**Product**
Pneumatic twin-rod pin locator, size 63, stroke 40 mm.

**Who needs it and why**
- Builders of car-body welding fixtures. Two locating pins run out, a panel is loaded and welded, and the pins withdraw to free it.
- Fixtures are crowded and run every shift, so units must be slim and quick to service in place.

**Performance**
- Theoretical push of 1,850 N at 6 bar and pull of 1,440 N at 5 bar; supply 4 to 6 bar.
- Full stroke in about 1 s, set by throttles on the fixture.
- 200 N sideways on each rod, 116 mm from the body at full stroke, moves it no more than 0.15 mm.
- 20 N m of twist on each rod, from pins standing 100 mm off it.
- Either rod can be turned over by hand, without resetting the end signals.

**Size and mass**
- Retracted: 410 mm long, 55 mm thick, 210 mm wide over its connections, without hoses and cable.
- 6 kg at most.

**Must fit**
- Bracket: four M8 on 30 x 32 mm, with two 8 mm dowels 30 mm apart on the centre line between them; on both broad faces and one narrow side.
- Pin holders: rods 60 mm apart, each with a flat seat on its axis, 6 mm dowels 10 and 70 mm from the tip, and an M8 screw midway.
- G1/4 ports, 10 mm hoses leaving along the body.
- 24 V, four-pin A-coded M12 plug that can point along the body or outward.

**Signals and service**
- Electrical signal and light for each end position, and a supply light.
- The signal unit is changed on the fixture with one hand tool and no adjustment.

**Environment**
- Weld spatter, dust and strong welding currents.

**Volume and maker**
- 1,200 a year.
- The maker is a fixture-equipment firm with its own machining, sheet-metal and assembly shops, and outside suppliers of castings, forgings, extrusions, mouldings, heat treatment, plating and electronics.

# The design

**What the loads ask for**

Two demands shape the unit: large thrust in a thin body, and stiffness at the rod ends. The thrust needs 1,850 / 0.6 = 3,083 mm² of piston. The side load is small, but it acts 116 mm out and may move the rod only 0.15 mm, so deflection and play set the guides. Twist of 20 N m on both rods must also be held.

**A 63 mm cylinder in a 55 mm body**

A round bore of that area is 62.7 mm across. With 3.5 mm walls the tube is 70 mm, which is too thick. Two round bores of 44.3 mm would fit, at 51 mm outside, but they double the pistons, rod seals and rod bushes, and air has to be led to both.

I use one oval bore, 96 x 35 mm. Its area is 61 x 35 + π x 35² / 4 = 3,097 mm². That gives 1,858 N of push at 6 bar and, less a 16 mm piston rod, 1,448 N of pull at 5 bar. The tube is 103 x 42 mm and the body 120 x 48 mm.

Pressure bulges flat walls. Each tube end therefore sits in a 4 mm deep pocket with 0.05 mm of play a side. I estimate under 0.2 mm of bulge at 6 bar, still to be tested. The fitted piston seal's lips stand 0.8 mm outside the bore, so they can follow it.

**Rods that bend less than 0.15 mm**

The guide rods are 42CrMo4, 25 mm nominal, induction-hardened and ground to 24.98 mm. The holder's flat leaves a half-round section of 2,670 mm⁴, against 19,100 mm⁴ for the full round. Under 200 N the half-round part gives 0.041 mm, the round overhang 0.023 mm and the length between the bushes 0.022 mm, together 0.086 mm. The dowel and screw holes bring this to about 0.095 mm. A 20 mm rod would give 0.086 x (25/20)⁴ = 0.21 mm and fail.

Each rod runs in two bronze and graphite bushes spanning 90 mm. A clearance of 0.03 mm would add 0.015 + 0.03 x 120/90 = 0.055 mm at the load. That makes 0.15 mm in all, and about 0.17 mm at the loosest fit. Each rod is therefore ground to suit its reamed bushes, with 0.015 to 0.025 mm of clearance. The nominal 0.02 mm adds 0.01 + 0.02 x 120/90 = 0.037 mm. A 120 mm span would save 0.007 mm of play but add as much bending, so it isn't worth the length.

Ball bushings for a 25 mm rod are 40 mm outside. Even in a 55 mm body the bracket's M8 drillings, 12 mm deep, would break into them. The plain bushes are 30 mm outside and leave 1.7 mm of metal there. Metal scrapers at the front keep spatter out.

**Holding the twist and turning a rod over**

A round rod can't resist twist alone. A key in each guide would do it, but would add wear and play. Instead both rods are bolted to one steel yoke, so each stops the other from turning. With 20 N m on both rods, the yoke sees 40 N m / 0.06 m = 667 N across each rod's tail. The 10 x 26 mm bar, weakened by an M10 thread, has a modulus of 16 x 10² / 6 = 267 mm³, so 20 N m gives 75 MPa.

Each rod ends in a tang with two parallel flats, 15 mm thick, clamped by one M10 screw at 60 N m. That is about 60 / (0.2 x 0.010) = 30 kN. To turn a rod over, the user removes a rubber plug in the back face and the screw, draws the rod 27 mm forward, turns it and bolts it again.

**Keeping the cylinder out of the guides' way**

A piston rod screwed rigidly to the yoke would fight the bushes over any misalignment. A knob on its end hangs in a T-slot instead, with 0.4 mm of side float and 0.1 mm of end play. At 6 bar the pull is 1,738 N, or 22 MPa in the 10 mm neck.

At 40 mm/s even 50 kg of moving mass carries only 0.5 x 50 x 0.04² = 0.04 J. Polyurethane end pads are enough, and air cushions are left out.

**Housing, caps and tie rods**

The housing is milled from 6061-T6 flat bar, and both guide bores are bored through in one set-up. It weighs about 1.4 kg in aluminium. Steel would add some 2.6 kg and break the mass limit.

The caps and intermediate plate are milled too; 1,200 a year doesn't carry a casting die. It does carry an extrusion die for the 6063-T6 tube. The tube is drawn to bore size, its ends are machined true to the bore, and it is anodised.

Four M6 tie rods outside the tube clamp the stack. At 6 N m each gives about 5 kN. The 20 kN total faces about 2 kN of air force on a cap. On the tube's 515 mm² end face it averages 39 MPa. Sleeve nuts sink into the rear cap, so nothing adds to the length.

**End signals beside welding current**

Magnetic switches on the cylinder could be upset by the welding field. I use two inductive heads 40 mm apart, 1 mm from a steel flag on the yoke. Turning a rod leaves the flag where it is.

The heads, board and plug form one cassette in the side wall. Its toe hooks into an undercut and one M4 screw holds it. The carrier, block and elbow are moulded in PBT-GF30, which this volume supports with small moulds. The cassette is bonded shut.

**Hoses and leads**

Straight fittings would send 10 mm hose out sideways before it could bend. G1/4 banjos lay it along the body, toward the rods and leaning 20° to one broad face. The rear port extends the pins and the front one retracts them.

No wire moves with the stroke. The M12 leads pass through the plug elbow's hollow spigot, which swivels from 0 to 90°.

**Assembly and service**

The bushes are pressed in, reamed in line, washed and measured before the scrapers go in. The rods, ground to suit them, enter from the rear. The front cap, piston rod, piston, plate and yoke are built aside and set on the housing, and the tangs are bolted through the back face. Tube, tie rods, rear cap, nuts, banjos and cassette follow.

**Check against the brief**

- Force: met, 1,858 N push and 1,448 N pull, before friction.
- Stroke: met, 40 mm. Time of 1 s: to be tested with the fixture's throttles.
- 0.15 mm at 200 N: missed for a bare rod. From the middle of its play it is 0.095 + 0.037 = 0.13 mm at nominal fit and at most 0.095 + 0.0125 + 0.025 x 120/90 = 0.14 mm. From the far side the play counts twice: 0.095 + 2 x 0.046 = 0.19 mm, a miss. A closer fit or a stiffer rod must be worked out before release. A holder bolted to the flat stiffens it to an estimated 0.09 mm from the middle at nominal fit, to be tested. The price is that spare rods need matching too. The 0.14 mm rests on an estimate and lies close to the limit, so it has to be measured, and free running has to be tested warm and with either rod turned over.
- Twist: static strength met, 75 MPa in the yoke against about 305 MPa of yield for normalised C45; fatigue at its M10 threads is still to be worked out. Bush drag is estimated at 560 N against 1,158 N of pull at 4 bar, to be tested.
- Turning a rod over: met, but only while retracted.
- Size: met without the check valves asked for below, 368 mm long and 48 mm thick; 171 mm wide, or 184 mm with the plug swung out. Width and thickness with the valves are still to be checked.
- Mass: 5.4 kg by estimate without the check valves. With them the 6 kg isn't shown: they and their fittings may add 0.6 kg at most, so their weight must be settled with the choice of valve.
- Bracket, holder, port and plug interfaces: met, with M8 on 30 x 32 mm and 8 mm dowels 30 mm apart on three faces, rods 60 mm apart with dowels at 10 and 70 mm and the screw at 40 mm, G1/4 and four-pin M12. Hoses can lie in the way of a bracket on the narrow side, so the banjos may then have to be turned.
- Signals and lights: met in layout. Steadiness in the welding field: to be tested.
- Cassette change: met for the single tool, one screw. That a new cassette needs no adjustment has to be tested. The price is that a failed head scraps the whole cassette.
- Spatter and dust: to be tested.
- Volume: the processes are chosen for it, but 1,200 a year isn't shown until machining, rod-matching and assembly hours are set against the shops' capacity.

Air alone holds the pins; there is no lock if pressure is lost. Upright or hanging pins could then drop with their load on a hand. Holding them safely is missed: each port must get a pilot-operated check valve with a hand vent. Still to be worked out are which valve fits and how each gets its pilot air from the other port's hose. The valves must keep the unit within 210 mm of width and 55 mm of thickness, which leaves them 210 - 184 = 26 mm beyond the banjos with the plug swung out. Their vents must be within reach, because cutting the supply no longer frees a caught hand. On a hanging unit, one rod must be propped before the trapped air is let out to turn the other, and that other one held, as it can fall once its screw is out. The model below doesn't have these valves, and it can't be released until they are in.

design.py (build123d, millimetres) builds the pieces and their assembly, and ends with product, the parts list, where each made piece names the folder of its shop programs. Its other words: bodies: what moves as one, the first standing still; joins: how the copies of a body hold; joints: a tree, each at 0 in the pose drawn; after: joints that move first; holds_by: the pair that keeps a setting, or hand, or load; loose: taken away before the rest moves; stops: copies that meet at the end of a range; followers: pushed along until they touch; cables: drawn only; order: each copy with the way it comes from, and how far; show: about six seconds of the product at work; stands: false if it is held, hung or bolted down; mounted: what a wall, door or bench holds; comes_out: pulls right out; in_place: wound, tied or threaded where it sits; limbs: a latch, tab or flap that bends as part of its piece; yearly: how many are made in a year; spec: the ratings, loads, sizes and flows of such a product; turn: leaves its place by turning; drives: what moves each axis; tools: tool points with their payload; tolerances: datums, sizes and fits that matter, by piece. Part 1 of 2:

FILE: design.py
"""Twin-rod pneumatic pin locator, size 63, stroke 40, with an inductive sensor cassette."""
import math
from collections import namedtuple

from build123d import *


Blind = namedtuple("Blind", "d depth core drilled")  # a tapped or reamed hole over its drilled core
Screw = namedtuple("Screw", "d length head high key")
UP = (Align.CENTER, Align.CENTER, Align.MIN)
DOWN = (Align.CENTER, Align.CENTER, Align.MAX)
POINT = 140  # drill point
LEAD = 0.3  # chamfer at the mouth of a hole
EDGE = 0.4  # broken edges
BUSH_GRIP, RING_GRIP = 0.04, 0.09  # oversize of bushes and the filter, and of scrapers and plugs

# ---- The stack, from the rod end up
STROKE = 40
WIDTH = 120
THICK = 48
HOUSING_L, PLATE_L, FRONT_CAP_L, TUBE_FREE, REAR_CAP_L = 166, 10, 26, 57, 23
ROD_D, ROD_OUT, FLAT_L = 25, 86, 80
ROD_FIT = 0.02  # taken off the guide rods; each is ground to suit its reamed bushes, with 0.015 to 0.025 of clearance
NOSE_Z = ROD_OUT  # front face of the housing
PLATE_Z = NOSE_Z + HOUSING_L
FRONT_CAP_Z = PLATE_Z + PLATE_L
REAR_CAP_Z = FRONT_CAP_Z + FRONT_CAP_L + TUBE_FREE

# ---- Guide housing
ROD_X = 30
ROD_PLACES = [(-ROD_X, 0), (ROD_X, 0)]
MOUNT_Z, MOUNT_ACROSS, MOUNT_PITCH = 37.5, 30, 16
MOUNT_THREAD = Blind(8, 10, 6.8, 12)  # M8, ISO 261
MOUNT_DOWEL = Blind(8, 10, 7.8, 11)  # 8 H7, for ISO 8734 dowels
MOUNT_THREADS = [(s * MOUNT_ACROSS / 2, t * MOUNT_PITCH) for s, t in ((-1, -1), (1, -1), (1, 1), (-1, 1))]
MOUNT_DOWELS = [(s * MOUNT_ACROSS / 2, 0) for s in (-1, 1)]
SEAT_L, SEAT_DEPTH = 55, 5  # side mounting seat
GUIDE_L = 92  # length of the guide bores
POCKET_W, POCKET_T, POCKET_R = 100, 38, 12  # yoke room, greased
BUSH_D, BUSH_L, BUSH_FLANGE_D, BUSH_FLANGE_L = 30, 25, 35, 2.5  # pressing closes the bores by 0.02, so each pair is then reamed in line to 25 +-0.005, as drawn
SCRAPER_D, SCRAPER_L = 37, 4
VENT_Z, VENT_D, VENT_L, VENT_HOLE = 100, 8, 3, 5  # breather in the back face
SLOT_W, SLOT_FROM, SLOT_TO, SLOT_DEPTH, SLOT_R = 16, 84, 153, 10.5, 4.5  # cassette slot
REBATE, REBATE_DEPTH = 0.85, 3.1  # round its mouth, for the cassette's O-ring
CATCH_W, CATCH_D, CATCH_IN = 15, 12, 2  # undercut in the slot's far end, for the cassette's toe
ACCESS_D, ACCESS_SEAT_D, ACCESS_SEAT_DEPTH = 18, 22, 1.2  # in the back face, over each rod's screw while the rods are retracted
BUNG_L, BUNG_FLANGE, BUNG_GRIP = 4.5, 1, 0.4  # the rubber plugs that close them

# ---- Tie rods and stack dowels
TIE_X, TIE_Y = 52.5, 16
TIE_PLACES = [(s * TIE_X, t * TIE_Y) for s, t in ((-1, -1), (1, -1), (1, 1), (-1, 1))]
TIE_THREAD = Blind(6, 15, 5, 18)
TIE_SHANK, TIE_HOLE = 5.4, 6.6
TIE_L, TIE_THREAD_L, TIE_IN = 122, 15, 13  # thread-locked in the housing
NUT_D, NUT_L, NUT_SOCKET, NUT_RELIEF = 10, 16, 5, 6  # sleeve nut, thread-locked at 6 N m
NUT_HEX = 6.1  # socket for a 6 mm key, ISO 2936; once plated it lies within the 6.02 to 6.14 of ISO 4762
NUT_SEAT_D, NUT_SEAT_DEPTH = 10.5, 16.5
DOWEL_PLACES = [(-55, 9), (55, 9)]  # both toward the back, so that the cap fits one way only
DOWEL_D, DOWEL_L, DOWEL_IN = 4, 20, 6
DOWEL_PRESS = Blind(3.98, 7, 3.8, 8)
DOWEL_SLIP = Blind(4.05, 5, 3.8, 6)
PLATE_ROD_HOLE = 17

# ---- Flat cylinder: the bore has the area of a 63 mm circle
TUBE_W, TUBE_T = 103, 42
TUBE_WALL = 3.5  # the extrusion is cold-drawn over a mandrel to a bore of H11
BORE_W, BORE_T = TUBE_W - 2 * TUBE_WALL, TUBE_T - 2 * TUBE_WALL
TUBE_IN, TUBE_PLAY = 4, 0.05  # a close pocket in each cap keeps the flat walls from bulging; the tube's whole end face bears on its floor
TUBE_STEP, TUBE_STEP_L = 0.3, TUBE_IN + LEAD  # milled off each end for that fit, true to the bore
TUBE_LEAD, TUBE_LEAD_L = 1.1, 3  # 20 degrees, and 0.3 wider than the lips of the fitted piston seal
TUBE_END = (TUBE_W - 2 * TUBE_STEP, TUBE_T - 2 * TUBE_STEP)
TUBE_POCKET = tuple(size + 2 * TUBE_PLAY for size in TUBE_END)
TUBE_L = TUBE_FREE + 2 * TUBE_IN
TUBE_Z = FRONT_CAP_Z + FRONT_CAP_L - TUBE_IN
CAP_SPIGOT_GAP, CAP_SPIGOT_L = 0.9, 2.5  # a low spigot stands in each pocket, so far inside the bore
TUBE_CORD, TUBE_SQUEEZE = 2, 0.4  # the O-ring round it is squeezed by the tube's lead-in
CAP_SPIGOT = (BORE_W - 2 * CAP_SPIGOT_GAP, BORE_T - 2 * CAP_SPIGOT_GAP)
CAP_SPIGOT_SUNK = TUBE_IN - CAP_SPIGOT_L
CORD, GLAND_W, GLAND_DEPTH = 1.5, 2.1, 1.15  # the other O-rings and their grooves
PAD_D, PAD_BORE, PAD_L, PAD_IN = 28, 18, 4, 2.5  # end pads
PAD_BEAD, PAD_BEAD_L, PAD_PLAY = 0.6, 1.1, 0.1  # the bead snaps into an undercut
PAD_SEAT = CAP_SPIGOT_L - PAD_IN  # from the tube's end
PORT_THREAD = Blind(13.16, 11, 11.8, 14)  # G1/4, ISO 228
PORT_PITCH = 1.337
PORT_Z = 13  # above each cap's lower face
AIRWAY_D, AIRWAY_X, AIRWAY_PAST = 7, 36, 4  # drilled way from port to bore
ROD_SEAL_D, ROD_SEAL_L, ROD_SEAL_GROOVE, ROD_SEAL_LIP = 24, 5, 6, 0.5  # the lips stand so far past rod and recess
ROD_BUSH_D, ROD_BUSH_L, ROD_HOLE = 20, 12, 16.5  # the bush is pressed in on a sizing mandrel, which leaves its bore at 16 H7, as drawn

# ---- Piston and piston rod
PISTON_L, PISTON_GAP = 17, 0.5
PISTON_Z = TUBE_Z + PAD_SEAT + PAD_L + STROKE
SEAL_Z, SEAL_L, SEAL_HIGH, SEAL_GRIP = 11.5, 4.8, 4.6, 0.3  # double-lip seal, free; it is stretched on to its groove's floor
SEAL_GROOVE_L, SEAL_GROOVE_DEPTH = 6, 3.8  # depth from the bore
BAND_Z, BAND_L, BAND_T, BAND_GROOVE_L, BAND_PLAY = 4.2, 4, 1.5, 4.2, 0.15
PISTON_SOCKET, PISTON_RING_BORE, PISTON_RING_SEAT = 5, 9, 12.4
HEAD_SEAT_D, HEAD_SEAT_DEPTH, M8_HOLE = 14, 6.5, 8.5  # the screw is tightened to 12 N m
F7, CHROME = 0.03, 0.015  # taken off the piston rod, which runs in a bush; thickness of its plating
PISTON_ROD_D = 16
PISTON_ROD_GROUND = PISTON_ROD_D - F7 - 2 * CHROME
KNOB_L, NECK_D, NECK_L, NECK_R = 6, 10, 7, 0.4  # the knob on the rod's end hangs in the yoke's T-slot
SPANNER, SPANNER_Z, SPANNER_L = 13, KNOB_L + NECK_L + 2, 9
SEAL_LEAD_L, SEAL_LEAD = 1.5, 0.55  # lead-in for the rod seal's lips
END_THREAD = Blind(8, 18, 6.8, 22)  # M8 for the piston screw

# ---- Yoke and guide rods: each rod's tang is bolted flat to the yoke, so that the two rods keep each other from turning
YOKE_UP, YOKE_L = 136, 26  # retracted, from the housing's front face
YOKE_Z = NOSE_Z + YOKE_UP
TANG_T, TANG_LEAD, TANG_ROOT_R = 15, 1, 0.5  # two like flats, so that a rod fits at 0 and at 180 degrees
TANG_SCREW_UP, TANG_HOLE = 17, 10.3  # the hole's play lets each rod find its guide before the screw is tightened
YOKE_W, YOKE_BAR, YOKE_R, YOKE_LEAD = 82, 10, 3, 0.8  # the bar in front of the tangs
HUB_W, HUB_Y, HUB_R = 26, 12.5, 6.5  # the hub between them
YOKE_FRONT = -TANG_T / 2 - YOKE_BAR
T_LIP, KNOB_FLOAT, KNOB_PLAY = 6, 0.4, 0.1  # the piston rod floats sideways in the T-slot, so that it never fights the guides
T_NECK, T_ROOM = NECK_D + 2 * (NECK_R + KNOB_FLOAT), PISTON_ROD_D + 2 * KNOB_FLOAT
T_FLOOR = YOKE_L - T_LIP - KNOB_L - KNOB_PLAY
PISTON_ROD_Z = YOKE_Z + T_FLOOR + KNOB_PLAY
PISTON_ROD_L = PISTON_Z + PISTON_SOCKET - PISTON_ROD_Z
ROD_BODY_L = ROD_OUT + YOKE_UP
ROD_L = ROD_BODY_L + YOKE_L
TOOL_FIRST, TOOL_PITCH, TOOL_DOWEL, TOOL_HOLE = 10, 30, 6, 9  # reamed 6 H7 for ISO 8734 dowels, held to +0.02 once the rod is hardened; clearance for M8
FLAT_ROOT_R = 1  # under the flat's shoulder
SPOT_D, SPOT_Y = 15, 10  # seat for the screw's head on the round side
FLAG_UP, FLAG_W, FLAG_T, FLAG_R = 4, 8, 1.5, 3  # above the yoke's lower face
FLAG_FOOT_X, FLAG_FACE_X, FLAG_TIP_Y, FLAG_HOLES, M3_HOLE = 10, -48.5, 5, (6, -6), 3.2
FLAG_THREAD = Blind(3, 5.5, 2.5, 7)

# ---- Screws
M8_SCREW = Screw(8, 20, 13, 8, 6)
ROD_SCREW = Screw(10, 25, 16, 10, 8)  # 12.9, tightened to 60 N m with the rods in their guides
FLAG_SCREW = Screw(3, 6, 5.7, 1.65, 2)
CASSETTE_SCREW = Screw(4, 30, 7.6, 2.2, 2.5)
SENSOR_SCREW = Screw(2.2, 6.5, 4.2, 1.8, 1.2)

# ---- Banjo fittings, G1/4 for 10 mm hose
RING_D, RING_L = 17, 1.5
BANJO_L, BANJO_BALL, BANJO_FLATS = 14.5, 21.6, 18
BANJO_ROOM, BOLT_IN = 15, 8  # air space round the bolt, and its length in the port
BANJO_NECK_D, BANJO_NECK, BANJO_BARREL_D, BANJO_REACH = 13, 12, 15, 25.5
HOSE_D, COLLET_D, COLLET_L = 10, 16, 2.4
BOLT_HEX, BOLT_HEAD, BOLT_BOSS_D, BOLT_BOSS = 17, 6.5, 13, 2.5
BANJO_SWING = 20  # the mouths lean toward the mounting face
BOLT_TURNS = (6, 38)  # where the hexagons come tight

# ---- Sensor cassette. Its frame: x toward the mounting face, y along the rods, z out of the housing's side
CASSETTE_UP = 154.5
CASSETTE = Plane(origin=(-WIDTH / 2, 0, NOSE_Z + CASSETTE_UP), x_dir=(0, -1, 0), z_dir=(-1, 0, 0))
DRAFT, WALL, CORE_R, ROOT_R = 1, 1.6, 1, 0.5  # upright and floor corners of the hollows
SKIRT_H, SKIRT_INSET = 1.6, 0.5
SKIRT_T, LID_IN = 1.2, 1  # the skirt's wall, and how far the lid dips into the rebate
FLANGE_W, FLANGE_FROM, FLANGE_TO, FLANGE_T, FLANGE_R = 44, -16.5, 11.5, 2.2, 1.5
FLANGE_Z = SKIRT_H + FLANGE_T
BLOCK_FROM, BLOCK_KNEE, BLOCK_TO, BLOCK_W, BLOCK_R, KNEE_R = -4.8, 7.5, 21, 18, 1, 4
BLOCK_LOW, BLOCK_HIGH = 20, 22.5
RIB_T, RIB_TOP, RIB_PLAY, GUSSETS = 1.5, 11.5, 0.2, (0, 8, 16)
FIX_AT, SLEEVE_D, SLEEVE_HOLE, SLEEVE_BORE, COLLAR_D, COLLAR_L = (2.8, 3.6), 6, 6.2, 4.3, 8, 1  # the one screw and its bonded sleeve
ARM_PLAY, ARM_DEPTH, CORE_INSET = 0.3, 8, 1.8
ARM_W = SLOT_W - 2 * ARM_PLAY
ARM_TO = SLOT_TO - CASSETTE_UP - ARM_PLAY
SLOT_END = SLOT_FROM - CASSETTE_UP
TOE_W, TOE_IN, TOE_RAMP, TOE_PLAY = 6, 1.5, 0.7, 0.1  # the arm's far end hooks into the housing's undercut, and is held both ways
WINDOW_AT, WINDOW_W, WINDOW_H = (1.5, -5.3), 7, 3.4  # way for the sensor leads
SENSOR_W, SENSOR_T, SENSOR_LUG_L, SENSOR_LUG_T, SENSOR_HOLE_Y, SENSOR_GAP = 8, 4.7, 8, 2, -8.5, 1
SENSOR_Z = -(WIDTH / 2 + FLAG_FACE_X) + SENSOR_GAP + SENSOR_T  # back of the heads
SENSOR_YS = [YOKE_UP + FLAG_UP - CASSETTE_UP - out for out in (0, STROKE)]
BOSS_D, PILOT_D, PILOT_DEPTH = 4.6, 1.8, 5.2
LENS_X, LENS_L, LENS_CHORD, LENS_RIM, LENS_RISE = 13.9, 11.6, 11, 1, 1
LENS_RIB, LENS_RIB_T = 0.3, 0.7  # ribs part the three lights
LENS_SUNK, LENS_PLAY = 0.5, 0.15
LENS_Z = BLOCK_HIGH - LENS_SUNK
LED_PITCH, PIPE_D, PIPE_L, PIPE_HOLE = 3.3, 2, 4, 2.2  # light pipes
LED_XS = [LENS_X + k * LED_PITCH for k in (-1, 0, 1)]
BOARD_X, BOARD_Z, BOARD_L, BOARD_W, BOARD_T, BOARD_R = 12.5, 15.5, 13, 14, 1, 1
LEDGE, LEDGE_T, LEDGE_PITCH = 0.8, 0.9, 6.5  # four ribs over the board's edges
PIN_PITCH, SOCKET_T, SOCKET_DEEP, PLUG_OUT = 1, 2.9, 4.25, 2  # JST SH
SENSOR_SOCKETS, LEAD_SOCKET = [(16.4, 3.45), (16.4, -3.45)], (9.1, -1.8)
ELBOW_W, ELBOW_L, ELBOW_TOP, ELBOW_PLAY = 16, 15.5, 6.5, 0.3
JOURNAL_D, JOURNAL_L = 15, 1.7  # boss on the block's end: the elbow bears on its face, and its gland holds the O-ring round the spigot
SWIVEL_Z = FLANGE_Z + ELBOW_PLAY + ELBOW_W / 2
ELBOW_X = BLOCK_FROM - JOURNAL_L - ELBOW_L / 2
ELBOW_AT = CASSETTE.from_local_coords((ELBOW_X, 0, SWIVEL_Z))
SPIGOT_D, SPIGOT_PLAY, SPIGOT_L, SPIGOT_BORE = 9, 0.2, 6, 6  # the lead's plug passes through the bore
CLIP_BORE, CLIP_D, CLIP_T, CLIP_AT = 8, 11.2, 1, 3.6  # crescent ring, from the elbow's face
LEAF_W, LEAF_L, LEAF_SLIT = 8, 15, 1  # a leaf in the flange clicks the elbow in at 0 and 90 degrees
NUB_Y, NUB_R = 1.2, 0.9  # the nub on its tip
CAM_W, CAM_R, CAM_SPAN, CAM_RAMP = 6, 8.7, 74, 5.5  # the cam on the elbow's corner that it rides over, with its angles
M12_D, M12_L, M12_FLANGE, M12_FOOT, M12_PINS = 12, 17.5, 1.5, 2.5, 5  # A-coded plug, IEC 61076-2-101
M12_KEY = 90  # seen on the male face, the key lies between pins 1 and 2, and the pins count anticlockwise
WIRE_D, LOOP_X, LOOP_Y = 0.8, 12, 3.5  # the sensor leads lie in a loop under the board


# ---- Shapes that recur
def turned(*outline):
    """A solid of revolution about z from its half section (r, z)."""
    with BuildPart() as solid:
        with BuildSketch(Plane.XZ):
            Polygon(*outline, align=None)
        revolve(axis=Axis.Z)
    return solid.part


def point_of(d):
    return d / 2 / math.tan(math.radians(POINT / 2))


def blind(hole):
    """The room of a tapped or reamed hole, from z = 0 down."""
    r, core = hole.d / 2, hole.core / 2
    return turned((0, 0), (r + LEAD, 0), (r, -LEAD), (r, -hole.depth), (core, -hole.depth), (core, -hole.drilled), (0, -hole.drilled - point_of(hole.core)))


def drilled(d, depth):
    return turned((0, 0), (d / 2, 0), (d / 2, -depth), (0, -depth - point_of(d)))


def bore(d, depth, lead=LEAD, far_lead=0):
    """The room of a flat-bottomed or through hole with its lead-in, from z = 0 down."""
    r = d / 2
    far = [(r, far_lead - depth), (r + far_lead, -depth)] if far_lead else [(r, -depth)]
    return turned((0, 0), (r + lead, 0), (r, -lead), *far, (0, -depth))


def top(z):
    return Plane.XY.offset(z)


def underside(z):
    """Looks down; y places are mirrored back by flipped()."""
    return Plane(origin=(0, 0, z), x_dir=(1, 0, 0), z_dir=(0, 0, -1))


def flipped(places):
    return [(x, -y) for x, y in places]


def oval_ring(width, thick, section):
    """A section (outward, up) carried round an oval line."""
    with BuildPart() as ring:
        with BuildSketch(Plane(origin=((width - thick) / 2, -thick / 2, 0), x_dir=(0, -1, 0), z_dir=(-1, 0, 0))) as start:
            add(section)
        extrude(amount=width - thick)
        revolve(start.sketch, Axis(((width - thick) / 2, 0, 0), (0, 0, 1)), 180)
        add(ring.part.rotate(Axis.Z, 180))
    return ring.part


def stack_block(length):
    """A length of the body's section with its edges broken."""
    with BuildPart() as block:
        Box(WIDTH, THICK, length, align=UP)
        chamfer(block.edges(), EDGE)
    return block.part


def oval_cone(small, grow, z_small, z_large):
    """The room of an oval lead-in."""
    with BuildPart() as cone:
        with BuildSketch(top(z_small)):
            SlotOverall(*small)
        with BuildSketch(top(z_large)):
            SlotOverall(*(size + 2 * grow for size in small))
        loft(ruled=True)
    return cone.part


def tube_seat():
    """The room of a cap's tube pocket round its spigot, and of the pad's recess, from z = 0 down."""
    with BuildPart() as spigot:
        with BuildSketch(top(-TUBE_IN)):
            SlotOverall(*CAP_SPIGOT)
        extrude(amount=CAP_SPIGOT_L)
        chamfer(spigot.edges().group_by(Axis.Z)[-1], LEAD)
    with BuildPart() as seat:
        with BuildSketch():
            SlotOverall(*TUBE_POCKET)
        extrude(amount=-TUBE_IN)
        add(oval_cone(TUBE_POCKET, LEAD, -LEAD, 0))
        add(spigot.part, mode=Mode.SUBTRACT)
        with Locations(top(-CAP_SPIGOT_SUNK)):
            add(bore(PAD_D, PAD_IN))
        with Locations(top(-CAP_SPIGOT_SUNK - PAD_IN)):
            Cylinder(PAD_D / 2 + PAD_BEAD + PAD_PLAY, PAD_BEAD_L + PAD_PLAY, align=UP)
    return seat.part


def port_plane(z):
    return Plane(origin=(WIDTH / 2, 0, z), x_dir=(0, 0, -1), z_dir=(1, 0, 0))


def air_port():
    with BuildPart() as port:
        add(blind(PORT_THREAD))
        add(drilled(AIRWAY_D, WIDTH / 2 - AIRWAY_X + AIRWAY_PAST))
    return port.part


# ---- Made pieces
MOUNT_FACES = [
    Plane(origin=(0, -THICK / 2, MOUNT_Z), x_dir=(1, 0, 0), z_dir=(0, -1, 0)),
    Plane(origin=(0, THICK / 2, MOUNT_Z), x_dir=(-1, 0, 0), z_dir=(0, 1, 0)),  # the same field in the back face
    Plane(origin=(WIDTH / 2 - SEAT_DEPTH, 0, MOUNT_Z), x_dir=(0, 1, 0), z_dir=(1, 0, 0)),  # and in the side seat
]
BACK = Plane(origin=(0, THICK / 2, 0), x_dir=(-1, 0, 0), z_dir=(0, 1, 0))
SIDE = CASSETTE.shift_origin((-WIDTH / 2, 0, 0))
ACCESS_PLACES = [(-x, YOKE_UP + TANG_SCREW_UP) for x, _ in ROD_PLACES]
CATCH_AT = (0, SLOT_FROM - CATCH_IN + CATCH_D / 2)


def make_guide_housing():
    with BuildPart() as housing:
        add(stack_block(HOUSING_L))
        with Locations(MOUNT_FACES[2]):
            Box(THICK, SEAT_L, SEAT_DEPTH, align=UP, mode=Mode.SUBTRACT)
        with BuildSketch(top(GUIDE_L)):
            RectangleRounded(POCKET_W, POCKET_T, POCKET_R)
        extrude(amount=HOUSING_L - GUIDE_L, mode=Mode.SUBTRACT)
        chamfer(housing.faces().sort_by(Axis.Z)[-1].inner_wires()[0].edges(), EDGE)
        with Locations(underside(0)), Locations(*ROD_PLACES):
            add(bore(SCRAPER_D, SCRAPER_L + BUSH_FLANGE_L, EDGE), mode=Mode.SUBTRACT)
        with Locations(underside(SCRAPER_L + BUSH_FLANGE_L)), Locations(*ROD_PLACES):
            add(bore(BUSH_D, GUIDE_L - SCRAPER_L - BUSH_FLANGE_L, EDGE, EDGE), mode=Mode.SUBTRACT)
        with Locations(*MOUNT_FACES):
            with Locations(*MOUNT_THREADS):
                add(blind(MOUNT_THREAD), mode=Mode.SUBTRACT)
            with Locations(*MOUNT_DOWELS):
                add(blind(MOUNT_DOWEL), mode=Mode.SUBTRACT)
        with Locations(top(HOUSING_L)):
            with Locations(*TIE_PLACES):
                add(blind(TIE_THREAD), mode=Mode.SUBTRACT)
            with Locations(*DOWEL_PLACES):
                add(blind(DOWEL_PRESS), mode=Mode.SUBTRACT)
        back_wall = (THICK - POCKET_T) / 2
        with Locations(BACK), Locations(*ACCESS_PLACES):
            Cylinder(ACCESS_SEAT_D / 2, ACCESS_SEAT_DEPTH, align=DOWN, mode=Mode.SUBTRACT)
        with Locations(BACK.offset(-ACCESS_SEAT_DEPTH)), Locations(*ACCESS_PLACES):
            add(bore(ACCESS_D, back_wall), mode=Mode.SUBTRACT)
        with Locations(BACK), Locations((0, VENT_Z)):
            add(bore(VENT_D, VENT_L), mode=Mode.SUBTRACT)
            Cylinder(VENT_HOLE / 2, back_wall, align=DOWN, mode=Mode.SUBTRACT)
        for grow, depth in ((0, SLOT_DEPTH), (REBATE, REBATE_DEPTH)):
            with BuildSketch(SIDE), Locations((0, (SLOT_FROM + SLOT_TO) / 2)):
                RectangleRounded(SLOT_W + 2 * grow, SLOT_TO - SLOT_FROM + 2 * grow, SLOT_R + grow)
            extrude(amount=-depth, mode=Mode.SUBTRACT)
        chamfer(housing.faces().sort_by(Axis.X)[0].inner_wires()[0].edges(), EDGE)
        with BuildSketch(SIDE.offset(-ARM_DEPTH - TOE_PLAY)), Locations(CATCH_AT):
            SlotOverall(CATCH_W, CATCH_D)
        extrude(amount=WALL + 2 * TOE_PLAY, mode=Mode.SUBTRACT)
        with Locations(SIDE), Locations((FIX_AT[0], CASSETTE_UP + FIX_AT[1])):
            add(bore(CASSETTE_SCREW.d, (WIDTH - POCKET_W) / 2), mode=Mode.SUBTRACT)
    return housing.part


def make_intermediate_plate():
    with BuildPart() as plate:
        add(stack_block(PLATE_L))
        with Locations(top(PLATE_L)):
            for d, places in ((PLATE_ROD_HOLE, [(0, 0)]), (TIE_HOLE, TIE_PLACES), (DOWEL_SLIP.d, DOWEL_PLACES)):
                with Locations(*places):
                    add(bore(d, PLATE_L, LEAD, LEAD), mode=Mode.SUBTRACT)
    return plate.part


def make_front_cap():
    with BuildPart() as cap:
        add(stack_block(FRONT_CAP_L))
        with Locations(top(FRONT_CAP_L)):
            add(tube_seat(), mode=Mode.SUBTRACT)
            Hole(ROD_HOLE / 2)
            with Locations(*TIE_PLACES):
                Hole(TIE_HOLE / 2)
            with Locations((AIRWAY_X, 0)):
                add(drilled(AIRWAY_D, FRONT_CAP_L - PORT_Z + AIRWAY_PAST), mode=Mode.SUBTRACT)
        with Locations(underside(0)):
            add(bore(ROD_SEAL_D, ROD_SEAL_GROOVE, SEAL_LEAD), mode=Mode.SUBTRACT)
            with Locations(*flipped(DOWEL_PLACES)):
                add(blind(DOWEL_SLIP), mode=Mode.SUBTRACT)
        with Locations(underside(ROD_SEAL_GROOVE)):
            add(bore(ROD_BUSH_D, ROD_BUSH_L), mode=Mode.SUBTRACT)
        with Locations(port_plane(PORT_Z)):
            add(air_port(), mode=Mode.SUBTRACT)
    return cap.part


def make_rear_cap():
    with BuildPart() as cap:
        add(stack_block(REAR_CAP_L))
        with Locations(underside(0)):
            add(tube_seat(), mode=Mode.SUBTRACT)
            with Locations((AIRWAY_X, 0)):
                add(drilled(AIRWAY_D, PORT_Z + AIRWAY_PAST), mode=Mode.SUBTRACT)
        with Locations(top(REAR_CAP_L)), Locations(*TIE_PLACES):
            Hole(TIE_HOLE / 2)
            add(bore(NUT_SEAT_D, NUT_SEAT_DEPTH), mode=Mode.SUBTRACT)
        with Locations(port_plane(PORT_Z)):
            add(air_port(), mode=Mode.SUBTRACT)
    return cap.part


def make_cylinder_tube():
    with BuildPart() as tube:
        with BuildSketch():
            SlotOverall(*TUBE_END)
            SlotOverall(BORE_W, BORE_T, mode=Mode.SUBTRACT)
        extrude(amount=TUBE_L)
        for inner, end in ((TUBE_LEAD_L, 0), (TUBE_L - TUBE_LEAD_L, TUBE_L)):
            add(oval_cone((BORE_W, BORE_T), TUBE_LEAD, inner, end), mode=Mode.SUBTRACT)
        with BuildSketch(top(TUBE_STEP_L)):
            SlotOverall(TUBE_W, TUBE_T)
            SlotOverall(BORE_W, BORE_T, mode=Mode.SUBTRACT)
        extrude(amount=TUBE_L - 2 * TUBE_STEP_L)
    return tube.part


def make_tie_rod():
    with BuildPart() as rod:
        Cylinder(TIE_SHANK / 2, TIE_L, align=UP)
        with Locations((0, 0, 0), (0, 0, TIE_L - TIE_THREAD_L)):
            Cylinder(TIE_THREAD.d / 2, TIE_THREAD_L, align=UP)
    return rod.part


def make_sleeve_nut():
    with BuildPart() as nut:
        Cylinder(NUT_D / 2, NUT_L, align=UP)
        chamfer(nut.edges().filter_by(GeomType.CIRCLE), LEAD)
        with Locations(underside(0)):
            add(bore(TIE_THREAD.d, NUT_L), mode=Mode.SUBTRACT)
        with BuildSketch(top(NUT_L)):
            RegularPolygon(NUT_HEX / 2, 6, major_radius=False)
        extrude(amount=-NUT_SOCKET, mode=Mode.SUBTRACT)
        with Locations(top(NUT_L)):
            Cylinder(NUT_HEX / 2, NUT_RELIEF, align=DOWN, mode=Mode.SUBTRACT)
    return nut.part


PISTON_GROOVES = [(SEAL_Z, SEAL_GROOVE_L, SEAL_GROOVE_DEPTH), (BAND_Z, BAND_GROOVE_L, BAND_T + BAND_PLAY)]


def make_piston():
    with BuildPart() as piston:
        with BuildSketch():
            SlotOverall(BORE_W - 2 * PISTON_GAP, BORE_T - 2 * PISTON_GAP)
        extrude(amount=PISTON_L)
        chamfer(piston.faces().filter_by(Plane.XY).edges(), EDGE)
        for z, length, depth in PISTON_GROOVES:
            with BuildSketch(top(z)):
                SlotOverall(BORE_W, BORE_T)
                SlotOverall(BORE_W - 2 * depth, BORE_T - 2 * depth, mode=Mode.SUBTRACT)
            extrude(amount=length / 2, both=True, mode=Mode.SUBTRACT)
        with Locations(underside(0)):
            add(bore(PISTON_ROD_D, PISTON_SOCKET), mode=Mode.SUBTRACT)
            Cylinder(PISTON_RING_SEAT / 2, PISTON_SOCKET + GLAND_DEPTH, align=DOWN, mode=Mode.SUBTRACT)
        with Locations(top(PISTON_L)):
            Hole(M8_HOLE / 2)
            add(bore(HEAD_SEAT_D, HEAD_SEAT_DEPTH), mode=Mode.SUBTRACT)
    return piston.part


SEAL_ROOT = tuple(size - 2 * (SEAL_GROOVE_DEPTH + SEAL_GRIP) for size in (BORE_W, BORE_T))
SEAL_LIP_Z = 0.4 * SEAL_L


def make_piston_seal():
    """Two lips, one for each side of the piston; the groove behind each lets the air spread it."""
    half = [(0, 0.5), (0.3, 0.5), (0.5, 0.3), (0.7, 0.5), (0.92, 0.5), (1, SEAL_LIP_Z / SEAL_L), (0.9, 0.15)]
    outline = [(u * SEAL_HIGH, v * SEAL_L) for u, v in half]
    with BuildSketch() as section:
        Polygon(*[(u, -v) for u, v in outline], *outline[::-1], align=None)
    return oval_ring(*SEAL_ROOT, section.sketch)


def make_end_pad():
    with BuildPart() as pad:
        Cylinder(PAD_D / 2 + PAD_BEAD, PAD_BEAD_L, align=UP)
        Cylinder(PAD_D / 2, PAD_L, align=UP)
        Hole(PAD_BORE / 2)
    return pad.part


def make_piston_rod():
    r, neck, shoulder = PISTON_ROD_GROUND / 2, NECK_D / 2, KNOB_L + NECK_L
    with BuildPart() as rod:
        add(turned((0, 0), (r - EDGE, 0), (r, EDGE), (r, KNOB_L), (neck, KNOB_L), (neck, shoulder), (r, shoulder),
                   (r, PISTON_ROD_L - SEAL_LEAD_L), (r - SEAL_LEAD, PISTON_ROD_L), (0, PISTON_ROD_L)))
        fillet(rod.edges().filter_by(GeomType.CIRCLE).group_by(SortBy.RADIUS)[0], NECK_R)
        with Locations(top(PISTON_ROD_L)):
            add(blind(END_THREAD), mode=Mode.SUBTRACT)
        with Locations((0, 0, SPANNER_Z)), GridLocations(0, SPANNER + PISTON_ROD_D, 1, 2):
            Box(PISTON_ROD_D, PISTON_ROD_D, SPANNER_L, align=UP, mode=Mode.SUBTRACT)
    return rod.part


YOKE_FACE = Plane(origin=(0, HUB_Y, FLAG_UP), x_dir=(1, 0, 0), z_dir=(0, 1, 0))
TANG_SEAT = Plane(origin=(0, -TANG_T / 2, TANG_SCREW_UP), x_dir=(1, 0, 0), z_dir=(0, 1, 0))


def make_yoke():
    """A bar that both tangs are bolted to, and a hub whose T-slot opens to the back."""
    with BuildPart() as yoke:
        with BuildSketch() as plan:
            with Locations((0, YOKE_FRONT)):
                Rectangle(YOKE_W, YOKE_BAR, align=(Align.CENTER, Align.MIN))
                Rectangle(HUB_W, HUB_Y - YOKE_FRONT, align=(Align.CENTER, Align.MIN))
            fillet(plan.vertices().sort_by_distance((0, -TANG_T / 2))[:2], HUB_R)
            fillet(plan.vertices().group_by(Axis.Y)[0] + plan.vertices().group_by(Axis.Y)[-1], YOKE_R)
        extrude(amount=YOKE_L)
        chamfer(yoke.faces().filter_by(Plane.XY).edges(), YOKE_LEAD)
        for width, z, height in ((T_NECK, YOKE_L - T_LIP, T_LIP), (T_ROOM, T_FLOOR, KNOB_L + KNOB_PLAY)):
            with BuildSketch(top(z)):
                SlotCenterPoint((0, HUB_Y), (0, 0), width)
            extrude(amount=height, mode=Mode.SUBTRACT)
        with Locations(TANG_SEAT), Locations(*ROD_PLACES):
            add(bore(ROD_SCREW.d, YOKE_BAR), mode=Mode.SUBTRACT)
        with Locations(YOKE_FACE), Locations(*[(x, 0) for x in FLAG_HOLES]):
            add(blind(FLAG_THREAD), mode=Mode.SUBTRACT)
    return yoke.part


ROD_FLAT = Plane(origin=(0, 0, 0), x_dir=(1, 0, 0), z_dir=(0, -1, 0))
TOOL_DOWELS, TOOL_SCREW_Z = [TOOL_FIRST, TOOL_FIRST + 2 * TOOL_PITCH], TOOL_FIRST + TOOL_PITCH


def make_guide_rod():
    r, tang = (ROD_D - ROD_FIT) / 2, TANG_T / 2
    with BuildPart() as rod:
        add(turned((0, 0), (r - LEAD, 0), (r, LEAD), (r, ROD_L - TANG_LEAD), (r - TANG_LEAD, ROD_L), (0, ROD_L)))
        with BuildSketch(Plane.YZ) as flat:
            Rectangle(ROD_D, FLAT_L, align=(Align.MAX, Align.MIN))
            fillet(flat.vertices().sort_by_distance((0, FLAT_L))[0], FLAT_ROOT_R)
        extrude(amount=ROD_D, both=True, mode=Mode.SUBTRACT)
        with Locations(ROD_FLAT):
            with Locations(*[(0, z) for z in TOOL_DOWELS]):
                add(bore(TOOL_DOWEL, ROD_D), mode=Mode.SUBTRACT)
            with Locations((0, TOOL_SCREW_Z)):
                add(bore(TOOL_HOLE, ROD_D, EDGE), mode=Mode.SUBTRACT)
            with Locations((0, TOOL_SCREW_Z, -SPOT_Y)):
                Cylinder(SPOT_D / 2, ROD_D, align=DOWN, mode=Mode.SUBTRACT)
        with BuildSketch(Plane.YZ) as cheeks:
            Polygon((tang, ROD_BODY_L), (ROD_D, ROD_BODY_L), (ROD_D, ROD_L), (tang - TANG_LEAD, ROD_L), (tang, ROD_L - TANG_LEAD), align=None)
            fillet(cheeks.vertices().sort_by_distance((tang, ROD_BODY_L))[0], TANG_ROOT_R)
            mirror(about=Plane.YZ)
        extrude(amount=ROD_D, both=True, mode=Mode.SUBTRACT)
        with Locations(ROD_FLAT.offset(tang)), Locations((0, ROD_BODY_L + TANG_SCREW_UP)):
            add(bore(TANG_HOLE, TANG_T, LEAD, LEAD), mode=Mode.SUBTRACT)
    return rod.part


def make_switch_flag():
    """The foot lies under z = 0 against the yoke; the blade folds up round its end."""
    tip = HUB_Y + FLAG_TIP_Y
    inner = FLAG_FACE_X + FLAG_T
    with BuildPart() as flag:
        with BuildSketch(Plane.XZ) as side:
            Polygon((FLAG_FOOT_X, -FLAG_T), (FLAG_FOOT_X, 0), (inner, 0), (inner, tip), (FLAG_FACE_X, tip), (FLAG_FACE_X, -FLAG_T), align=None)
            fillet(side.vertices().sort_by_distance((inner, 0))[0], FLAG_R)
            fillet(side.vertices().sort_by_distance((FLAG_FACE_X, -FLAG_T))[0], FLAG_R + FLAG_T)
        extrude(amount=FLAG_W / 2, both=True)
        with Locations(*[(x, 0) for x in FLAG_HOLES]):
            Hole(M3_HOLE / 2)
    return flag.part


def panel(x0, x1, y0, y1, r):
    with BuildSketch() as outline:
        with Locations(((x0 + x1) / 2, (y0 + y1) / 2)):
            RectangleRounded(x1 - x0, y1 - y0, r) if r else Rectangle(x1 - x0, y1 - y0)
    return outline.sketch


def drafted(outline, z0, z1):
    """An outline at z0, narrowing by the mould's draft toward z1."""
    with BuildPart() as solid:
        with BuildSketch(Plane.XY.offset(z0) if z1 > z0 else underside(z0)):
            add(outline if z1 > z0 else outline.mirror(Plane.XZ))
        extrude(amount=abs(z1 - z0), taper=DRAFT)
    return solid.part


def gusset(length, height):
    with BuildPart() as web:
        with BuildSketch(Plane.YZ):
            Polygon((-length, 0), (0, 0), (0, height), align=None)
        extrude(amount=RIB_T, both=True)
        add(drafted(panel(-RIB_T / 2, RIB_T / 2, -2 * length, length, 0), 0, height), mode=Mode.INTERSECT)
    return web.part


def slot_outline(grow):
    return panel(-SLOT_W / 2 - grow, SLOT_W / 2 + grow, SLOT_END - grow, SLOT_TO - CASSETTE_UP + grow, SLOT_R + grow)


def flange_outline(inset):
    return panel(inset - FLANGE_W / 2, FLANGE_W / 2 - inset, FLANGE_FROM + inset, FLANGE_TO - inset, FLANGE_R)


LEAF_ROOT, LEAF_TIP, LEAF_Z = NUB_Y - LEAF_L, NUB_Y + NUB_R + ROOT_R, SKIRT_H + WALL


def leaf_outline(grow):
    return panel(ELBOW_X - LEAF_W / 2 - grow, ELBOW_X + LEAF_W / 2 + grow, LEAF_ROOT, LEAF_TIP + grow, 0)


def toe():
    """Its ramp draws the arm's end down as the cassette is swung in."""
    tip, heel, sole = SLOT_END - TOE_IN, SLOT_END + ARM_PLAY + WALL / 2, -ARM_DEPTH
    with BuildPart() as hook:
        with BuildSketch(Plane.YZ):
            Polygon((tip, sole), (heel, sole), (heel, sole + WALL), (tip + TOE_RAMP, sole + WALL), (tip, sole + WALL - TOE_RAMP), align=None)
        extrude(amount=TOE_W / 2, both=True)
    return hook.part


def make_cassette_carrier():
    half, ribs = ARM_W / 2, BLOCK_W / 2 + RIB_PLAY
    floor = SKIRT_H - WALL
    with BuildPart() as skirt:  # the flange stands on it
        add(drafted(flange_outline(SKIRT_INSET), SKIRT_H, 0))
        add(drafted(flange_outline(SKIRT_INSET + SKIRT_T), 0, SKIRT_H), mode=Mode.SUBTRACT)
    with BuildPart() as trough:
        add(drafted(slot_outline(-ARM_PLAY - WALL), -ARM_DEPTH, floor))
        fillet(trough.edges().group_by(Axis.Z)[-1], ROOT_R)
        add(drafted(panel(CORE_INSET - half, half - CORE_INSET, FLANGE_FROM + CORE_INSET, ARM_TO - CORE_INSET, SLOT_R - ARM_PLAY - CORE_INSET), floor - 2 * ROOT_R, SKIRT_H))
    with BuildPart() as carrier:
        add(drafted(slot_outline(REBATE - ARM_PLAY), SKIRT_H, -LID_IN))
        add(drafted(slot_outline(-ARM_PLAY), -LID_IN, -ARM_DEPTH))
        add(skirt.part)
        add(toe())
        add(trough.part, mode=Mode.SUBTRACT)
        add(drafted(flange_outline(0), SKIRT_H, FLANGE_Z))
        chamfer(carrier.faces().sort_by(Axis.Z)[-1].outer_wire().edges(), 2 * EDGE)
        extrude(leaf_outline(LEAF_SLIT).moved(Pos(Z=SKIRT_H)), amount=FLANGE_T, mode=Mode.SUBTRACT)
        extrude(leaf_outline(0).moved(Pos(Z=SKIRT_H)), amount=WALL)
        with Locations((ELBOW_X, NUB_Y, LEAF_Z)):
            Cylinder(NUB_R, LEAF_W, rotation=(0, 90, 0))
        for y in (ribs, -ribs - RIB_T):  # the cradle that guards the block
            add(drafted(panel(BLOCK_FROM, BLOCK_TO - 1, y, y + RIB_T, 0.5), FLANGE_Z, RIB_TOP))
        with Locations(*[(x, -ribs - RIB_T / 2, FLANGE_Z) for x in GUSSETS]):
            add(gusset(-ribs - RIB_T / 2 - FLANGE_FROM - 2, RIB_TOP - FLANGE_Z - 1))
        for y in SENSOR_YS:  # a boss, a rest, and a cheek that the screw turns each sensor head against
            with Locations((0, y + SENSOR_HOLE_Y, SENSOR_Z)):
                Cone(BOSS_D / 2, BOSS_D / 2 + 0.1, floor - SENSOR_Z, align=UP)
                Cylinder(PILOT_D / 2, PILOT_DEPTH, align=UP, mode=Mode.SUBTRACT)
            add(drafted(panel(WALL / 2 - half, SENSOR_W / 2 - 1, y, y + RIB_T, 0), SKIRT_H, SENSOR_Z))
            add(drafted(panel(WALL / 2 - half, -SENSOR_W / 2, y, y + RIB_T, 0), SKIRT_H, -ARM_DEPTH))
        with BuildSketch(top(SKIRT_H)):
            with Locations(WINDOW_AT):
                SlotOverall(WINDOW_W, WINDOW_H)
            with Locations(FIX_AT):
                Circle(SLEEVE_HOLE / 2)
        extrude(amount=FLANGE_T, mode=Mode.SUBTRACT)
    return carrier.part


SWIVEL = Plane(origin=(BLOCK_FROM - JOURNAL_L, 0, SWIVEL_Z), x_dir=(0, 1, 0), z_dir=(-1, 0, 0))


def block_profile(under):
    """Seen along the rods: level under the lens, then falling toward the elbow."""
    with BuildPart() as profile:
        with BuildSketch(Plane.XZ) as side:
            Polygon((BLOCK_FROM, 0), (BLOCK_TO, 0), (BLOCK_TO, BLOCK_HIGH - under), (BLOCK_KNEE, BLOCK_HIGH - under), (BLOCK_FROM, BLOCK_LOW - under), align=None)
            fillet(side.vertices().sort_by_distance((BLOCK_KNEE, BLOCK_HIGH))[0], KNEE_R - under)
        extrude(amount=BLOCK_W, both=True)
    return profile.part


def block_room():
    side = BLOCK_W / 2
    with BuildPart() as room:
        add(drafted(panel(BLOCK_FROM + WALL, BLOCK_TO - WALL, WALL - side, side - WALL, CORE_R), FLANGE_Z, BLOCK_HIGH))
        add(block_profile(WALL), mode=Mode.INTERSECT)
        fillet(room.edges().group_by(Axis.Z)[-1].sort_by(Axis.X)[-1], ROOT_R)  # runs on all round the ceiling
        with BuildSketch(top(BOARD_Z + BOARD_T)) as ledges:  # the board lies on these
            with Locations((LENS_X, 0)), GridLocations(LEDGE_PITCH, BOARD_W - 2 * LEDGE + WALL, 2, 2):
                Rectangle(LEDGE_T, WALL)
        extrude(ledges.sketch, amount=BLOCK_HIGH - BOARD_Z, taper=-DRAFT, mode=Mode.SUBTRACT)
        with Locations((*FIX_AT, BLOCK_LOW - WALL)):  # boss under the screw's seat
            Cone(COLLAR_D / 2 + 1, COLLAR_D / 2 + 1.2, BLOCK_HIGH - BLOCK_LOW + WALL, align=UP, mode=Mode.SUBTRACT)
    return room.part


def make_connector_block():
    with BuildPart() as block:
        add(drafted(panel(BLOCK_FROM - 2, BLOCK_TO, -BLOCK_W / 2, BLOCK_W / 2, BLOCK_R), FLANGE_Z, BLOCK_HIGH))
        add(block_profile(0), mode=Mode.INTERSECT)
        add(block_room(), mode=Mode.SUBTRACT)
        with Locations((LENS_X, 0, LENS_Z)):
            Box(LENS_L + 2 * LENS_PLAY, LENS_CHORD + 2 * LENS_PLAY, LENS_SUNK, align=UP, mode=Mode.SUBTRACT)
        with Locations(*[(x, 0, BLOCK_HIGH) for x in LED_XS]):
            Cylinder(PIPE_HOLE / 2, WALL, align=DOWN, mode=Mode.SUBTRACT)
        with Locations((*FIX_AT, BLOCK_LOW)):
            Cone(COLLAR_D / 2 + 0.1, COLLAR_D / 2 + 0.2, BLOCK_HIGH - BLOCK_LOW, align=UP, mode=Mode.SUBTRACT)
            Cylinder(SLEEVE_HOLE / 2, WALL, align=DOWN, mode=Mode.SUBTRACT)
        with Locations(SWIVEL):
            Cone(JOURNAL_D / 2 + 0.1, JOURNAL_D / 2, JOURNAL_L, align=DOWN)
            Cylinder((SPIGOT_D + SPIGOT_PLAY) / 2, CLIP_AT, align=DOWN, mode=Mode.SUBTRACT)
            add(bore(SPIGOT_D + 2 * GLAND_DEPTH, GLAND_W), mode=Mode.SUBTRACT)
    return block.part


def lens_section(rise):
    with BuildSketch(Plane.YZ) as section:
        with BuildLine():
            rim = Polyline((-LENS_CHORD / 2, LENS_RIM), (-LENS_CHORD / 2, 0), (LENS_CHORD / 2, 0), (LENS_CHORD / 2, LENS_RIM))
            ThreePointArc(rim @ 1, (0, LENS_RIM + rise), rim @ 0)
        make_face()
    return section.sketch


def make_lens():
    with BuildPart() as rib:
        extrude(lens_section(LENS_RISE), amount=LENS_RIB_T / 2, both=True)
    with BuildPart() as lens:
        extrude(lens_section(LENS_RISE - LENS_RIB), amount=LENS_L / 2, both=True)
        with GridLocations(LED_PITCH, 0, len(LED_XS) + 1, 1):
            add(rib.part)
        with Locations(*[(x - LENS_X, 0) for x in LED_XS]):
            Cone(PIPE_D / 2 - 0.1, PIPE_D / 2, PIPE_L, align=DOWN)
    return lens.part


ELBOW_FACE = Plane(origin=(0, -ELBOW_L / 2, 0), x_dir=(1, 0, 0), z_dir=(0, -1, 0))


def elbow_corner(r):
    """What is taken off one corner so that it passes the flange; the two corners beside it are the stops."""
    with BuildPart() as corner:
        with BuildSketch(Plane.XZ):
            Rectangle(ELBOW_W, ELBOW_W, align=(Align.MIN, Align.MAX))
            Circle(r, mode=Mode.SUBTRACT)
        extrude(amount=ELBOW_L, both=True)
    return corner.part


def elbow_room():
    x, y = ELBOW_W / 2, ELBOW_L / 2
    with BuildPart() as room:
        add(drafted(panel(WALL - x, x - WALL, WALL - y, y - WALL, CORE_R), ELBOW_TOP, WALL - x))
        fillet(room.edges().group_by(Axis.Z)[0], ROOT_R)
        add(elbow_corner(x - WALL - 0.2), mode=Mode.SUBTRACT)
    return room.part


def elbow_cam():
    """The leaf's nub lies at one of its ramps at 0 degrees, and at the other at 90."""
    with BuildPart() as cam:
        with BuildSketch(Plane.XZ):
            with BuildLine():
                crest = CenterArc((0, 0), CAM_R, 0, -CAM_SPAN)
                feet = [Vector(ELBOW_W / 2 - 0.1, 0).rotate(Axis.Z, angle) for angle in (-CAM_SPAN - CAM_RAMP, CAM_RAMP)]
                Polyline(crest @ 1, feet[0], (0, 0), feet[1], crest @ 0)
            make_face()
        extrude(amount=CAM_W / 2, both=True)
    return cam.part


def make_connector_elbow():
    x, y, spigot, groove = ELBOW_W / 2, ELBOW_L / 2, SPIGOT_D / 2, CLIP_BORE / 2
    outline = panel(-x, x, -y, y, BLOCK_R)
    with BuildPart() as elbow:
        add(drafted(outline, 0, ELBOW_TOP))
        add(drafted(outline, 0, -x))
        add(elbow_corner(x - 0.1), mode=Mode.SUBTRACT)
        add(elbow_cam())
        with Locations(ELBOW_FACE):
            add(turned((0, -1), (spigot, -1), (spigot, CLIP_AT), (groove, CLIP_AT), (groove, CLIP_AT + CLIP_T + 0.05), (spigot, CLIP_AT + CLIP_T + 0.05),
                       (spigot, SPIGOT_L - LEAD), (spigot - LEAD, SPIGOT_L), (0, SPIGOT_L)))
        add(elbow_room(), mode=Mode.SUBTRACT)
        with Locations(ELBOW_FACE.offset(SPIGOT_L)):
            Cone(SPIGOT_BORE / 2 - 0.05, SPIGOT_BORE / 2 + 0.05, SPIGOT_L + 2 * WALL, align=DOWN, mode=Mode.SUBTRACT)
    return elbow.part


def make_sensor_board():
    with BuildPart() as board:
        with BuildSketch():
            RectangleRounded(BOARD_L, BOARD_W, BOARD_R)
        extrude(amount=BOARD_T)
    return board.part


# ---- Bought pieces
def socket_screw(screw, *head):
    r = screw.d / 2
    with BuildPart() as part:
        add(turned((0, -screw.length), (0.8 * r, -screw.length), (r, 0.2 * r - screw.length), *head))
        with BuildSketch(top(head[-1][1])):
            RegularPolygon(screw.key / 2, 6, major_radius=False)
        extrude(amount=-0.55 * screw.high, mode=Mode.SUBTRACT)
    return part.part


def make_cap_screw(screw):
    return socket_screw(screw, (screw.d / 2, 0), (screw.head / 2, 0), (screw.head / 2, 0.9 * screw.high), (0.45 * screw.head, screw.high), (0, screw.high))


def make_round_head_screw(screw):
    return socket_screw(screw, (screw.d / 2, 0), (screw.head / 2, 0), (screw.head / 2, 0.2 * screw.high), (0.4 * screw.head, 0.7 * screw.high), (0.25 * screw.head, screw.high), (0, screw.high))


def make_ring(inside, outside, length):
    with BuildPart() as ring:
        Cylinder(outside / 2, length, align=UP)
        Hole(inside / 2)
    return ring.part


def make_rod_bush():
    with BuildPart() as bush:
        add(make_ring(PISTON_ROD_D, ROD_BUSH_D + BUSH_GRIP, ROD_BUSH_L))
        chamfer(bush.edges().filter_by(GeomType.CIRCLE), LEAD)
    return bush.part


def make_guide_bush():
    """The flange stands on z = 0, the barrel below it."""
    r, outer, end = ROD_D / 2, (BUSH_D + BUSH_GRIP) / 2, BUSH_FLANGE_L - BUSH_L
    return turned((r + EDGE, end), (outer - EDGE, end), (outer, end + EDGE), (outer, 0), (BUSH_FLANGE_D / 2, 0), (BUSH_FLANGE_D / 2, BUSH_FLANGE_L),
                  (r + EDGE, BUSH_FLANGE_L), (r, BUSH_FLANGE_L - EDGE), (r, end + EDGE))


def make_scraper():
    r, outer = ROD_D / 2, (SCRAPER_D + RING_GRIP) / 2
    return turned((r, 0), (r + 0.4, 0), (r + 1.5, 1), (r + 2.5, 1), (r + 2.5, 0), (outer, 0), (outer, SCRAPER_L - EDGE), (outer - EDGE, SCRAPER_L), (r + 1.5, SCRAPER_L), (r + 1.5, 2.2), (r, 0.6))


def make_rod_seal():
    r, w, h = PISTON_ROD_D / 2, (ROD_SEAL_D - PISTON_ROD_D) / 2, ROD_SEAL_L
    lip = [(0.3, 1), (0.08, 1), (-ROD_SEAL_LIP / w, 0.82), (0.03, 0.4), (0.02, 0.06), (0.07, 0)]
    return turned(*[(r + u * w, v * h) for u, v in ((0.5, 0.55), *lip, *((1 - u, v) for u, v in lip[::-1]))])


def make_o_ring(inside):
    with BuildPart() as ring:
        Torus((inside + CORD) / 2, CORD / 2)
    return ring.part


def make_tube_o_ring():
    with BuildSketch() as section:
        Circle(TUBE_CORD / 2)
    return oval_ring(*(size + TUBE_CORD - TUBE_SQUEEZE for size in CAP_SPIGOT), section.sketch)

def make_cassette_o_ring():
    """Lies round the carrier's arm, squeezed against the rebate's wall."""
    line = slot_outline((REBATE - ARM_PLAY) / 2).wire()
    with BuildPart() as ring:
        with BuildSketch(Plane(origin=line @ 0, z_dir=line % 0)):
            Circle(CORD / 2)
        sweep(path=line)
    return ring.part


def make_guide_band():
    with BuildPart() as band:
        with BuildSketch():
            SlotOverall(BORE_W - 2 * BAND_PLAY, BORE_T - 2 * BAND_PLAY)
            SlotOverall(BORE_W - 2 * (BAND_PLAY + BAND_T), BORE_T - 2 * (BAND_PLAY + BAND_T), mode=Mode.SUBTRACT)
            Rectangle(2, BORE_T, align=(Align.CENTER, Align.MIN), mode=Mode.SUBTRACT)
        extrude(amount=BAND_L / 2, both=True)
    return band.part


def make_dowel():
    r = DOWEL_D / 2
    return turned((0, 0), (r - 0.2, 0), (r, 0.6), (r, DOWEL_L - LEAD), (r - LEAD, DOWEL_L), (0, DOWEL_L))


def make_vent_filter():
    with BuildPart() as disc:
        Cylinder((VENT_D + BUSH_GRIP) / 2, VENT_L, align=DOWN)
        chamfer(disc.edges().filter_by(GeomType.CIRCLE), LEAD)
    return disc.part


def make_access_plug():
    """A cup whose flange stands on z = 0, with a pip inside to pull it by."""
    r, flange, end = (ACCESS_D + BUNG_GRIP) / 2, ACCESS_SEAT_D / 2 - LEAD, BUNG_FLANGE - BUNG_L
    return turned((0, end), (r - 0.6, end), (r, end + 1), (r, 0), (flange, 0), (flange, BUNG_FLANGE), (r - 2, BUNG_FLANGE), (r - 2, end + 1.5), (1.5, end + 1.5), (2, BUNG_FLANGE), (0, BUNG_FLANGE))


BANJO_MID, BANJO_TOP = RING_L + BANJO_L / 2, 2 * RING_L + BANJO_L
HOSE_WAY = Plane(origin=(0, 0, BANJO_MID), x_dir=(0, 1, 0), z_dir=(1, 0, 0))


def make_banjo_body():
    with BuildPart() as body:
        with Locations((0, 0, BANJO_MID)):
            Sphere(BANJO_BALL / 2)
            Box(BANJO_BALL, BANJO_FLATS, BANJO_L, mode=Mode.INTERSECT)
            Cylinder(RING_D / 2, BANJO_L)
        neck, barrel, collet, hose, mouth = BANJO_NECK_D / 2, BANJO_BARREL_D / 2, COLLET_D / 2, HOSE_D / 2, BANJO_REACH + COLLET_L
        with Locations(HOSE_WAY):
            add(turned((0, 0), (neck, 0), (neck, BANJO_NECK - 1), (barrel, BANJO_NECK), (barrel, BANJO_REACH), (hose + 1, BANJO_REACH), (hose + 1, BANJO_REACH + 0.6),
                       (collet, BANJO_REACH + 0.6), (collet, mouth - 0.8), (collet - 1.2, mouth), (0, mouth)))
            add(turned((0, 0), (AIRWAY_D / 2, 0), (AIRWAY_D / 2, BANJO_NECK), (hose, BANJO_NECK), (hose, mouth - LEAD), (hose + LEAD, mouth), (0, mouth)), mode=Mode.SUBTRACT)
        with Locations((0, 0, BANJO_MID)):
            Hole(PORT_THREAD.d / 2 + 0.05)
            Cylinder(BANJO_ROOM / 2, AIRWAY_D + 1, mode=Mode.SUBTRACT)
    return body.part


def make_banjo_bolt():
    r, waist, head = PORT_THREAD.d / 2, AIRWAY_D / 2 + 1.5, BANJO_TOP + BOLT_HEAD
    with BuildPart() as bolt:
        with BuildSketch(top(BANJO_TOP)):
            RegularPolygon(BOLT_HEX / 2, 6, major_radius=False)
        extrude(amount=BOLT_HEAD)
        add(turned((0, 0), (BOLT_HEX, 0), (BOLT_HEX, head - 4), (BOLT_HEX / 2 + 0.2, head), (0, head)), mode=Mode.INTERSECT)
        add(turned((0, -BOLT_IN), (r - 0.8, -BOLT_IN), (r, 0.8 - BOLT_IN), (r, BANJO_MID - 4), (waist, BANJO_MID - 3), (waist, BANJO_MID + 3), (r, BANJO_MID + 4), (r, head),
                   (BOLT_BOSS_D / 2, head), (BOLT_BOSS_D / 2, head + BOLT_BOSS - 0.8), (BOLT_BOSS_D / 2 - 1.5, head + BOLT_BOSS), (0, head + BOLT_BOSS)))
        with Locations(underside(-BOLT_IN)):
            add(drilled(AIRWAY_D, BOLT_IN + BANJO_MID + 3), mode=Mode.SUBTRACT)
        with Locations((0, 0, BANJO_MID)):
            for turn in ((90, 0, 0), (0, 90, 0)):
                Cylinder(2.5, BANJO_ROOM, rotation=turn, mode=Mode.SUBTRACT)
    return bolt.part


def make_sensor_head():
    """Its back lies on z = 0 and its face looks down; the leads leave toward +y."""
    with BuildPart() as head:
        Box(SENSOR_W, SENSOR_W, SENSOR_T, align=DOWN)
        with Locations((0, -(SENSOR_W + SENSOR_LUG_L) / 2)):
            Box(SENSOR_W, SENSOR_LUG_L, SENSOR_LUG_T, align=DOWN)
        fillet(head.edges().filter_by(Axis.Z).group_by(Axis.Y)[0], 2)
        with Locations((0, SENSOR_HOLE_Y)):
            Hole(SENSOR_SCREW.d / 2 + 0.1)
    return head.part


def make_sleeve():
    r, outer = SLEEVE_BORE / 2, SLEEVE_D / 2
    return turned((r, 0), (outer - LEAD, 0), (outer, LEAD), (outer, BLOCK_LOW), (COLLAR_D / 2, BLOCK_LOW), (COLLAR_D / 2, BLOCK_LOW + COLLAR_L), (r, BLOCK_LOW + COLLAR_L))


def plug_nose(pins, grip=0):
    """The outline of a plug's nose, with the rib that keys it."""
    with BuildSketch() as nose:
        Rectangle((pins + 0.6) * PIN_PITCH + grip, 1.7 + grip)
        with Locations((0, 0.85)):
            Rectangle(PIN_PITCH, 0.6)
    return nose.sketch


def make_socket(pins):
    """Its mouth lies on z = 0 and its contacts in a row along x."""
    with BuildPart() as socket:
        Box((pins + 2) * PIN_PITCH, SOCKET_T, SOCKET_DEEP, align=DOWN)
        extrude(plug_nose(pins), amount=1 - SOCKET_DEEP, mode=Mode.SUBTRACT)
    return socket.part


def make_plug(pins):
    with BuildPart() as plug:
        Box((pins + 1) * PIN_PITCH, SOCKET_T - 0.3, PLUG_OUT, align=UP)
        extrude(plug_nose(pins, RING_GRIP), amount=1.2 - SOCKET_DEEP)
    return plug.part


def polar(r, angle):
    return r * math.cos(math.radians(angle)), r * math.sin(math.radians(angle))


M12_SPOTS = [polar(M12_PINS / 2, M12_KEY - 45 + 90 * pin) for pin in range(4)]  # pins 1 to 4


def make_m12_plug():
    """Its flange stands on z = 0 and closes the elbow."""
    r, tip, x, y = M12_D / 2, M12_FLANGE + M12_L, ELBOW_W / 2, ELBOW_L / 2
    crests = [point for k in range(8) for point in ((r, tip - 10.5 + k), (r - 0.4, tip - 10.1 + k), (r, tip - 9.7 + k))]
    with BuildPart() as plug:
        extrude(panel(0.15 - x, x - 0.15, 0.15 - y, y - 0.15, BLOCK_R), amount=M12_FLANGE)
        extrude(panel(WALL + 0.1 - x, x - WALL - 0.1, WALL + 0.1 - y, y - WALL - 0.1, CORE_R), amount=-M12_FOOT)
        add(turned((0, 0), (r + 0.7, 0), (r + 0.7, tip - 12.5), (r, tip - 11.5), *crests, (r - 0.4, tip - 2.3), (r - 0.4, tip - 0.4), (r - 0.8, tip), (4.2, tip), (4.2, tip - 9), (0, tip - 9)))
        with Locations(*[(*spot, tip - 9) for spot in M12_SPOTS]):
            Cylinder(0.5, 7, align=UP)
        with Locations((*polar(4.2, M12_KEY), tip - 9)):
            Cylinder(0.7, 8, align=UP)
    return plug.part


def make_crescent_ring():
    with BuildPart() as clip:
        with BuildSketch():
            Circle(CLIP_D / 2)
            Circle(CLIP_BORE / 2, mode=Mode.SUBTRACT)
            Rectangle(CLIP_D, 0.9 * CLIP_BORE, align=(Align.MIN, Align.CENTER), mode=Mode.SUBTRACT)
        extrude(amount=CLIP_T)
    return clip.part


# ---- Places
def at(z, place=(0, 0)):
    return Location((*place, z))


def in_cassette(x=0, y=0, z=0, turn=(0, 0, 0)):
    return CASSETTE.location * Location((x, y, z), turn)


PORTS = [port_plane(FRONT_CAP_Z + PORT_Z).location, port_plane(REAR_CAP_Z + PORT_Z).location]
BANJOS = [port * Rot(0, 0, -BANJO_SWING) for port in PORTS]
RING_SUNK = GLAND_DEPTH - CORD / 2  # an O-ring lies on the floor of its groove
TANG_SEATS = [at(YOKE_Z) * TANG_SEAT.location * Pos(x, 0, TANG_T) for x, _ in ROD_PLACES]
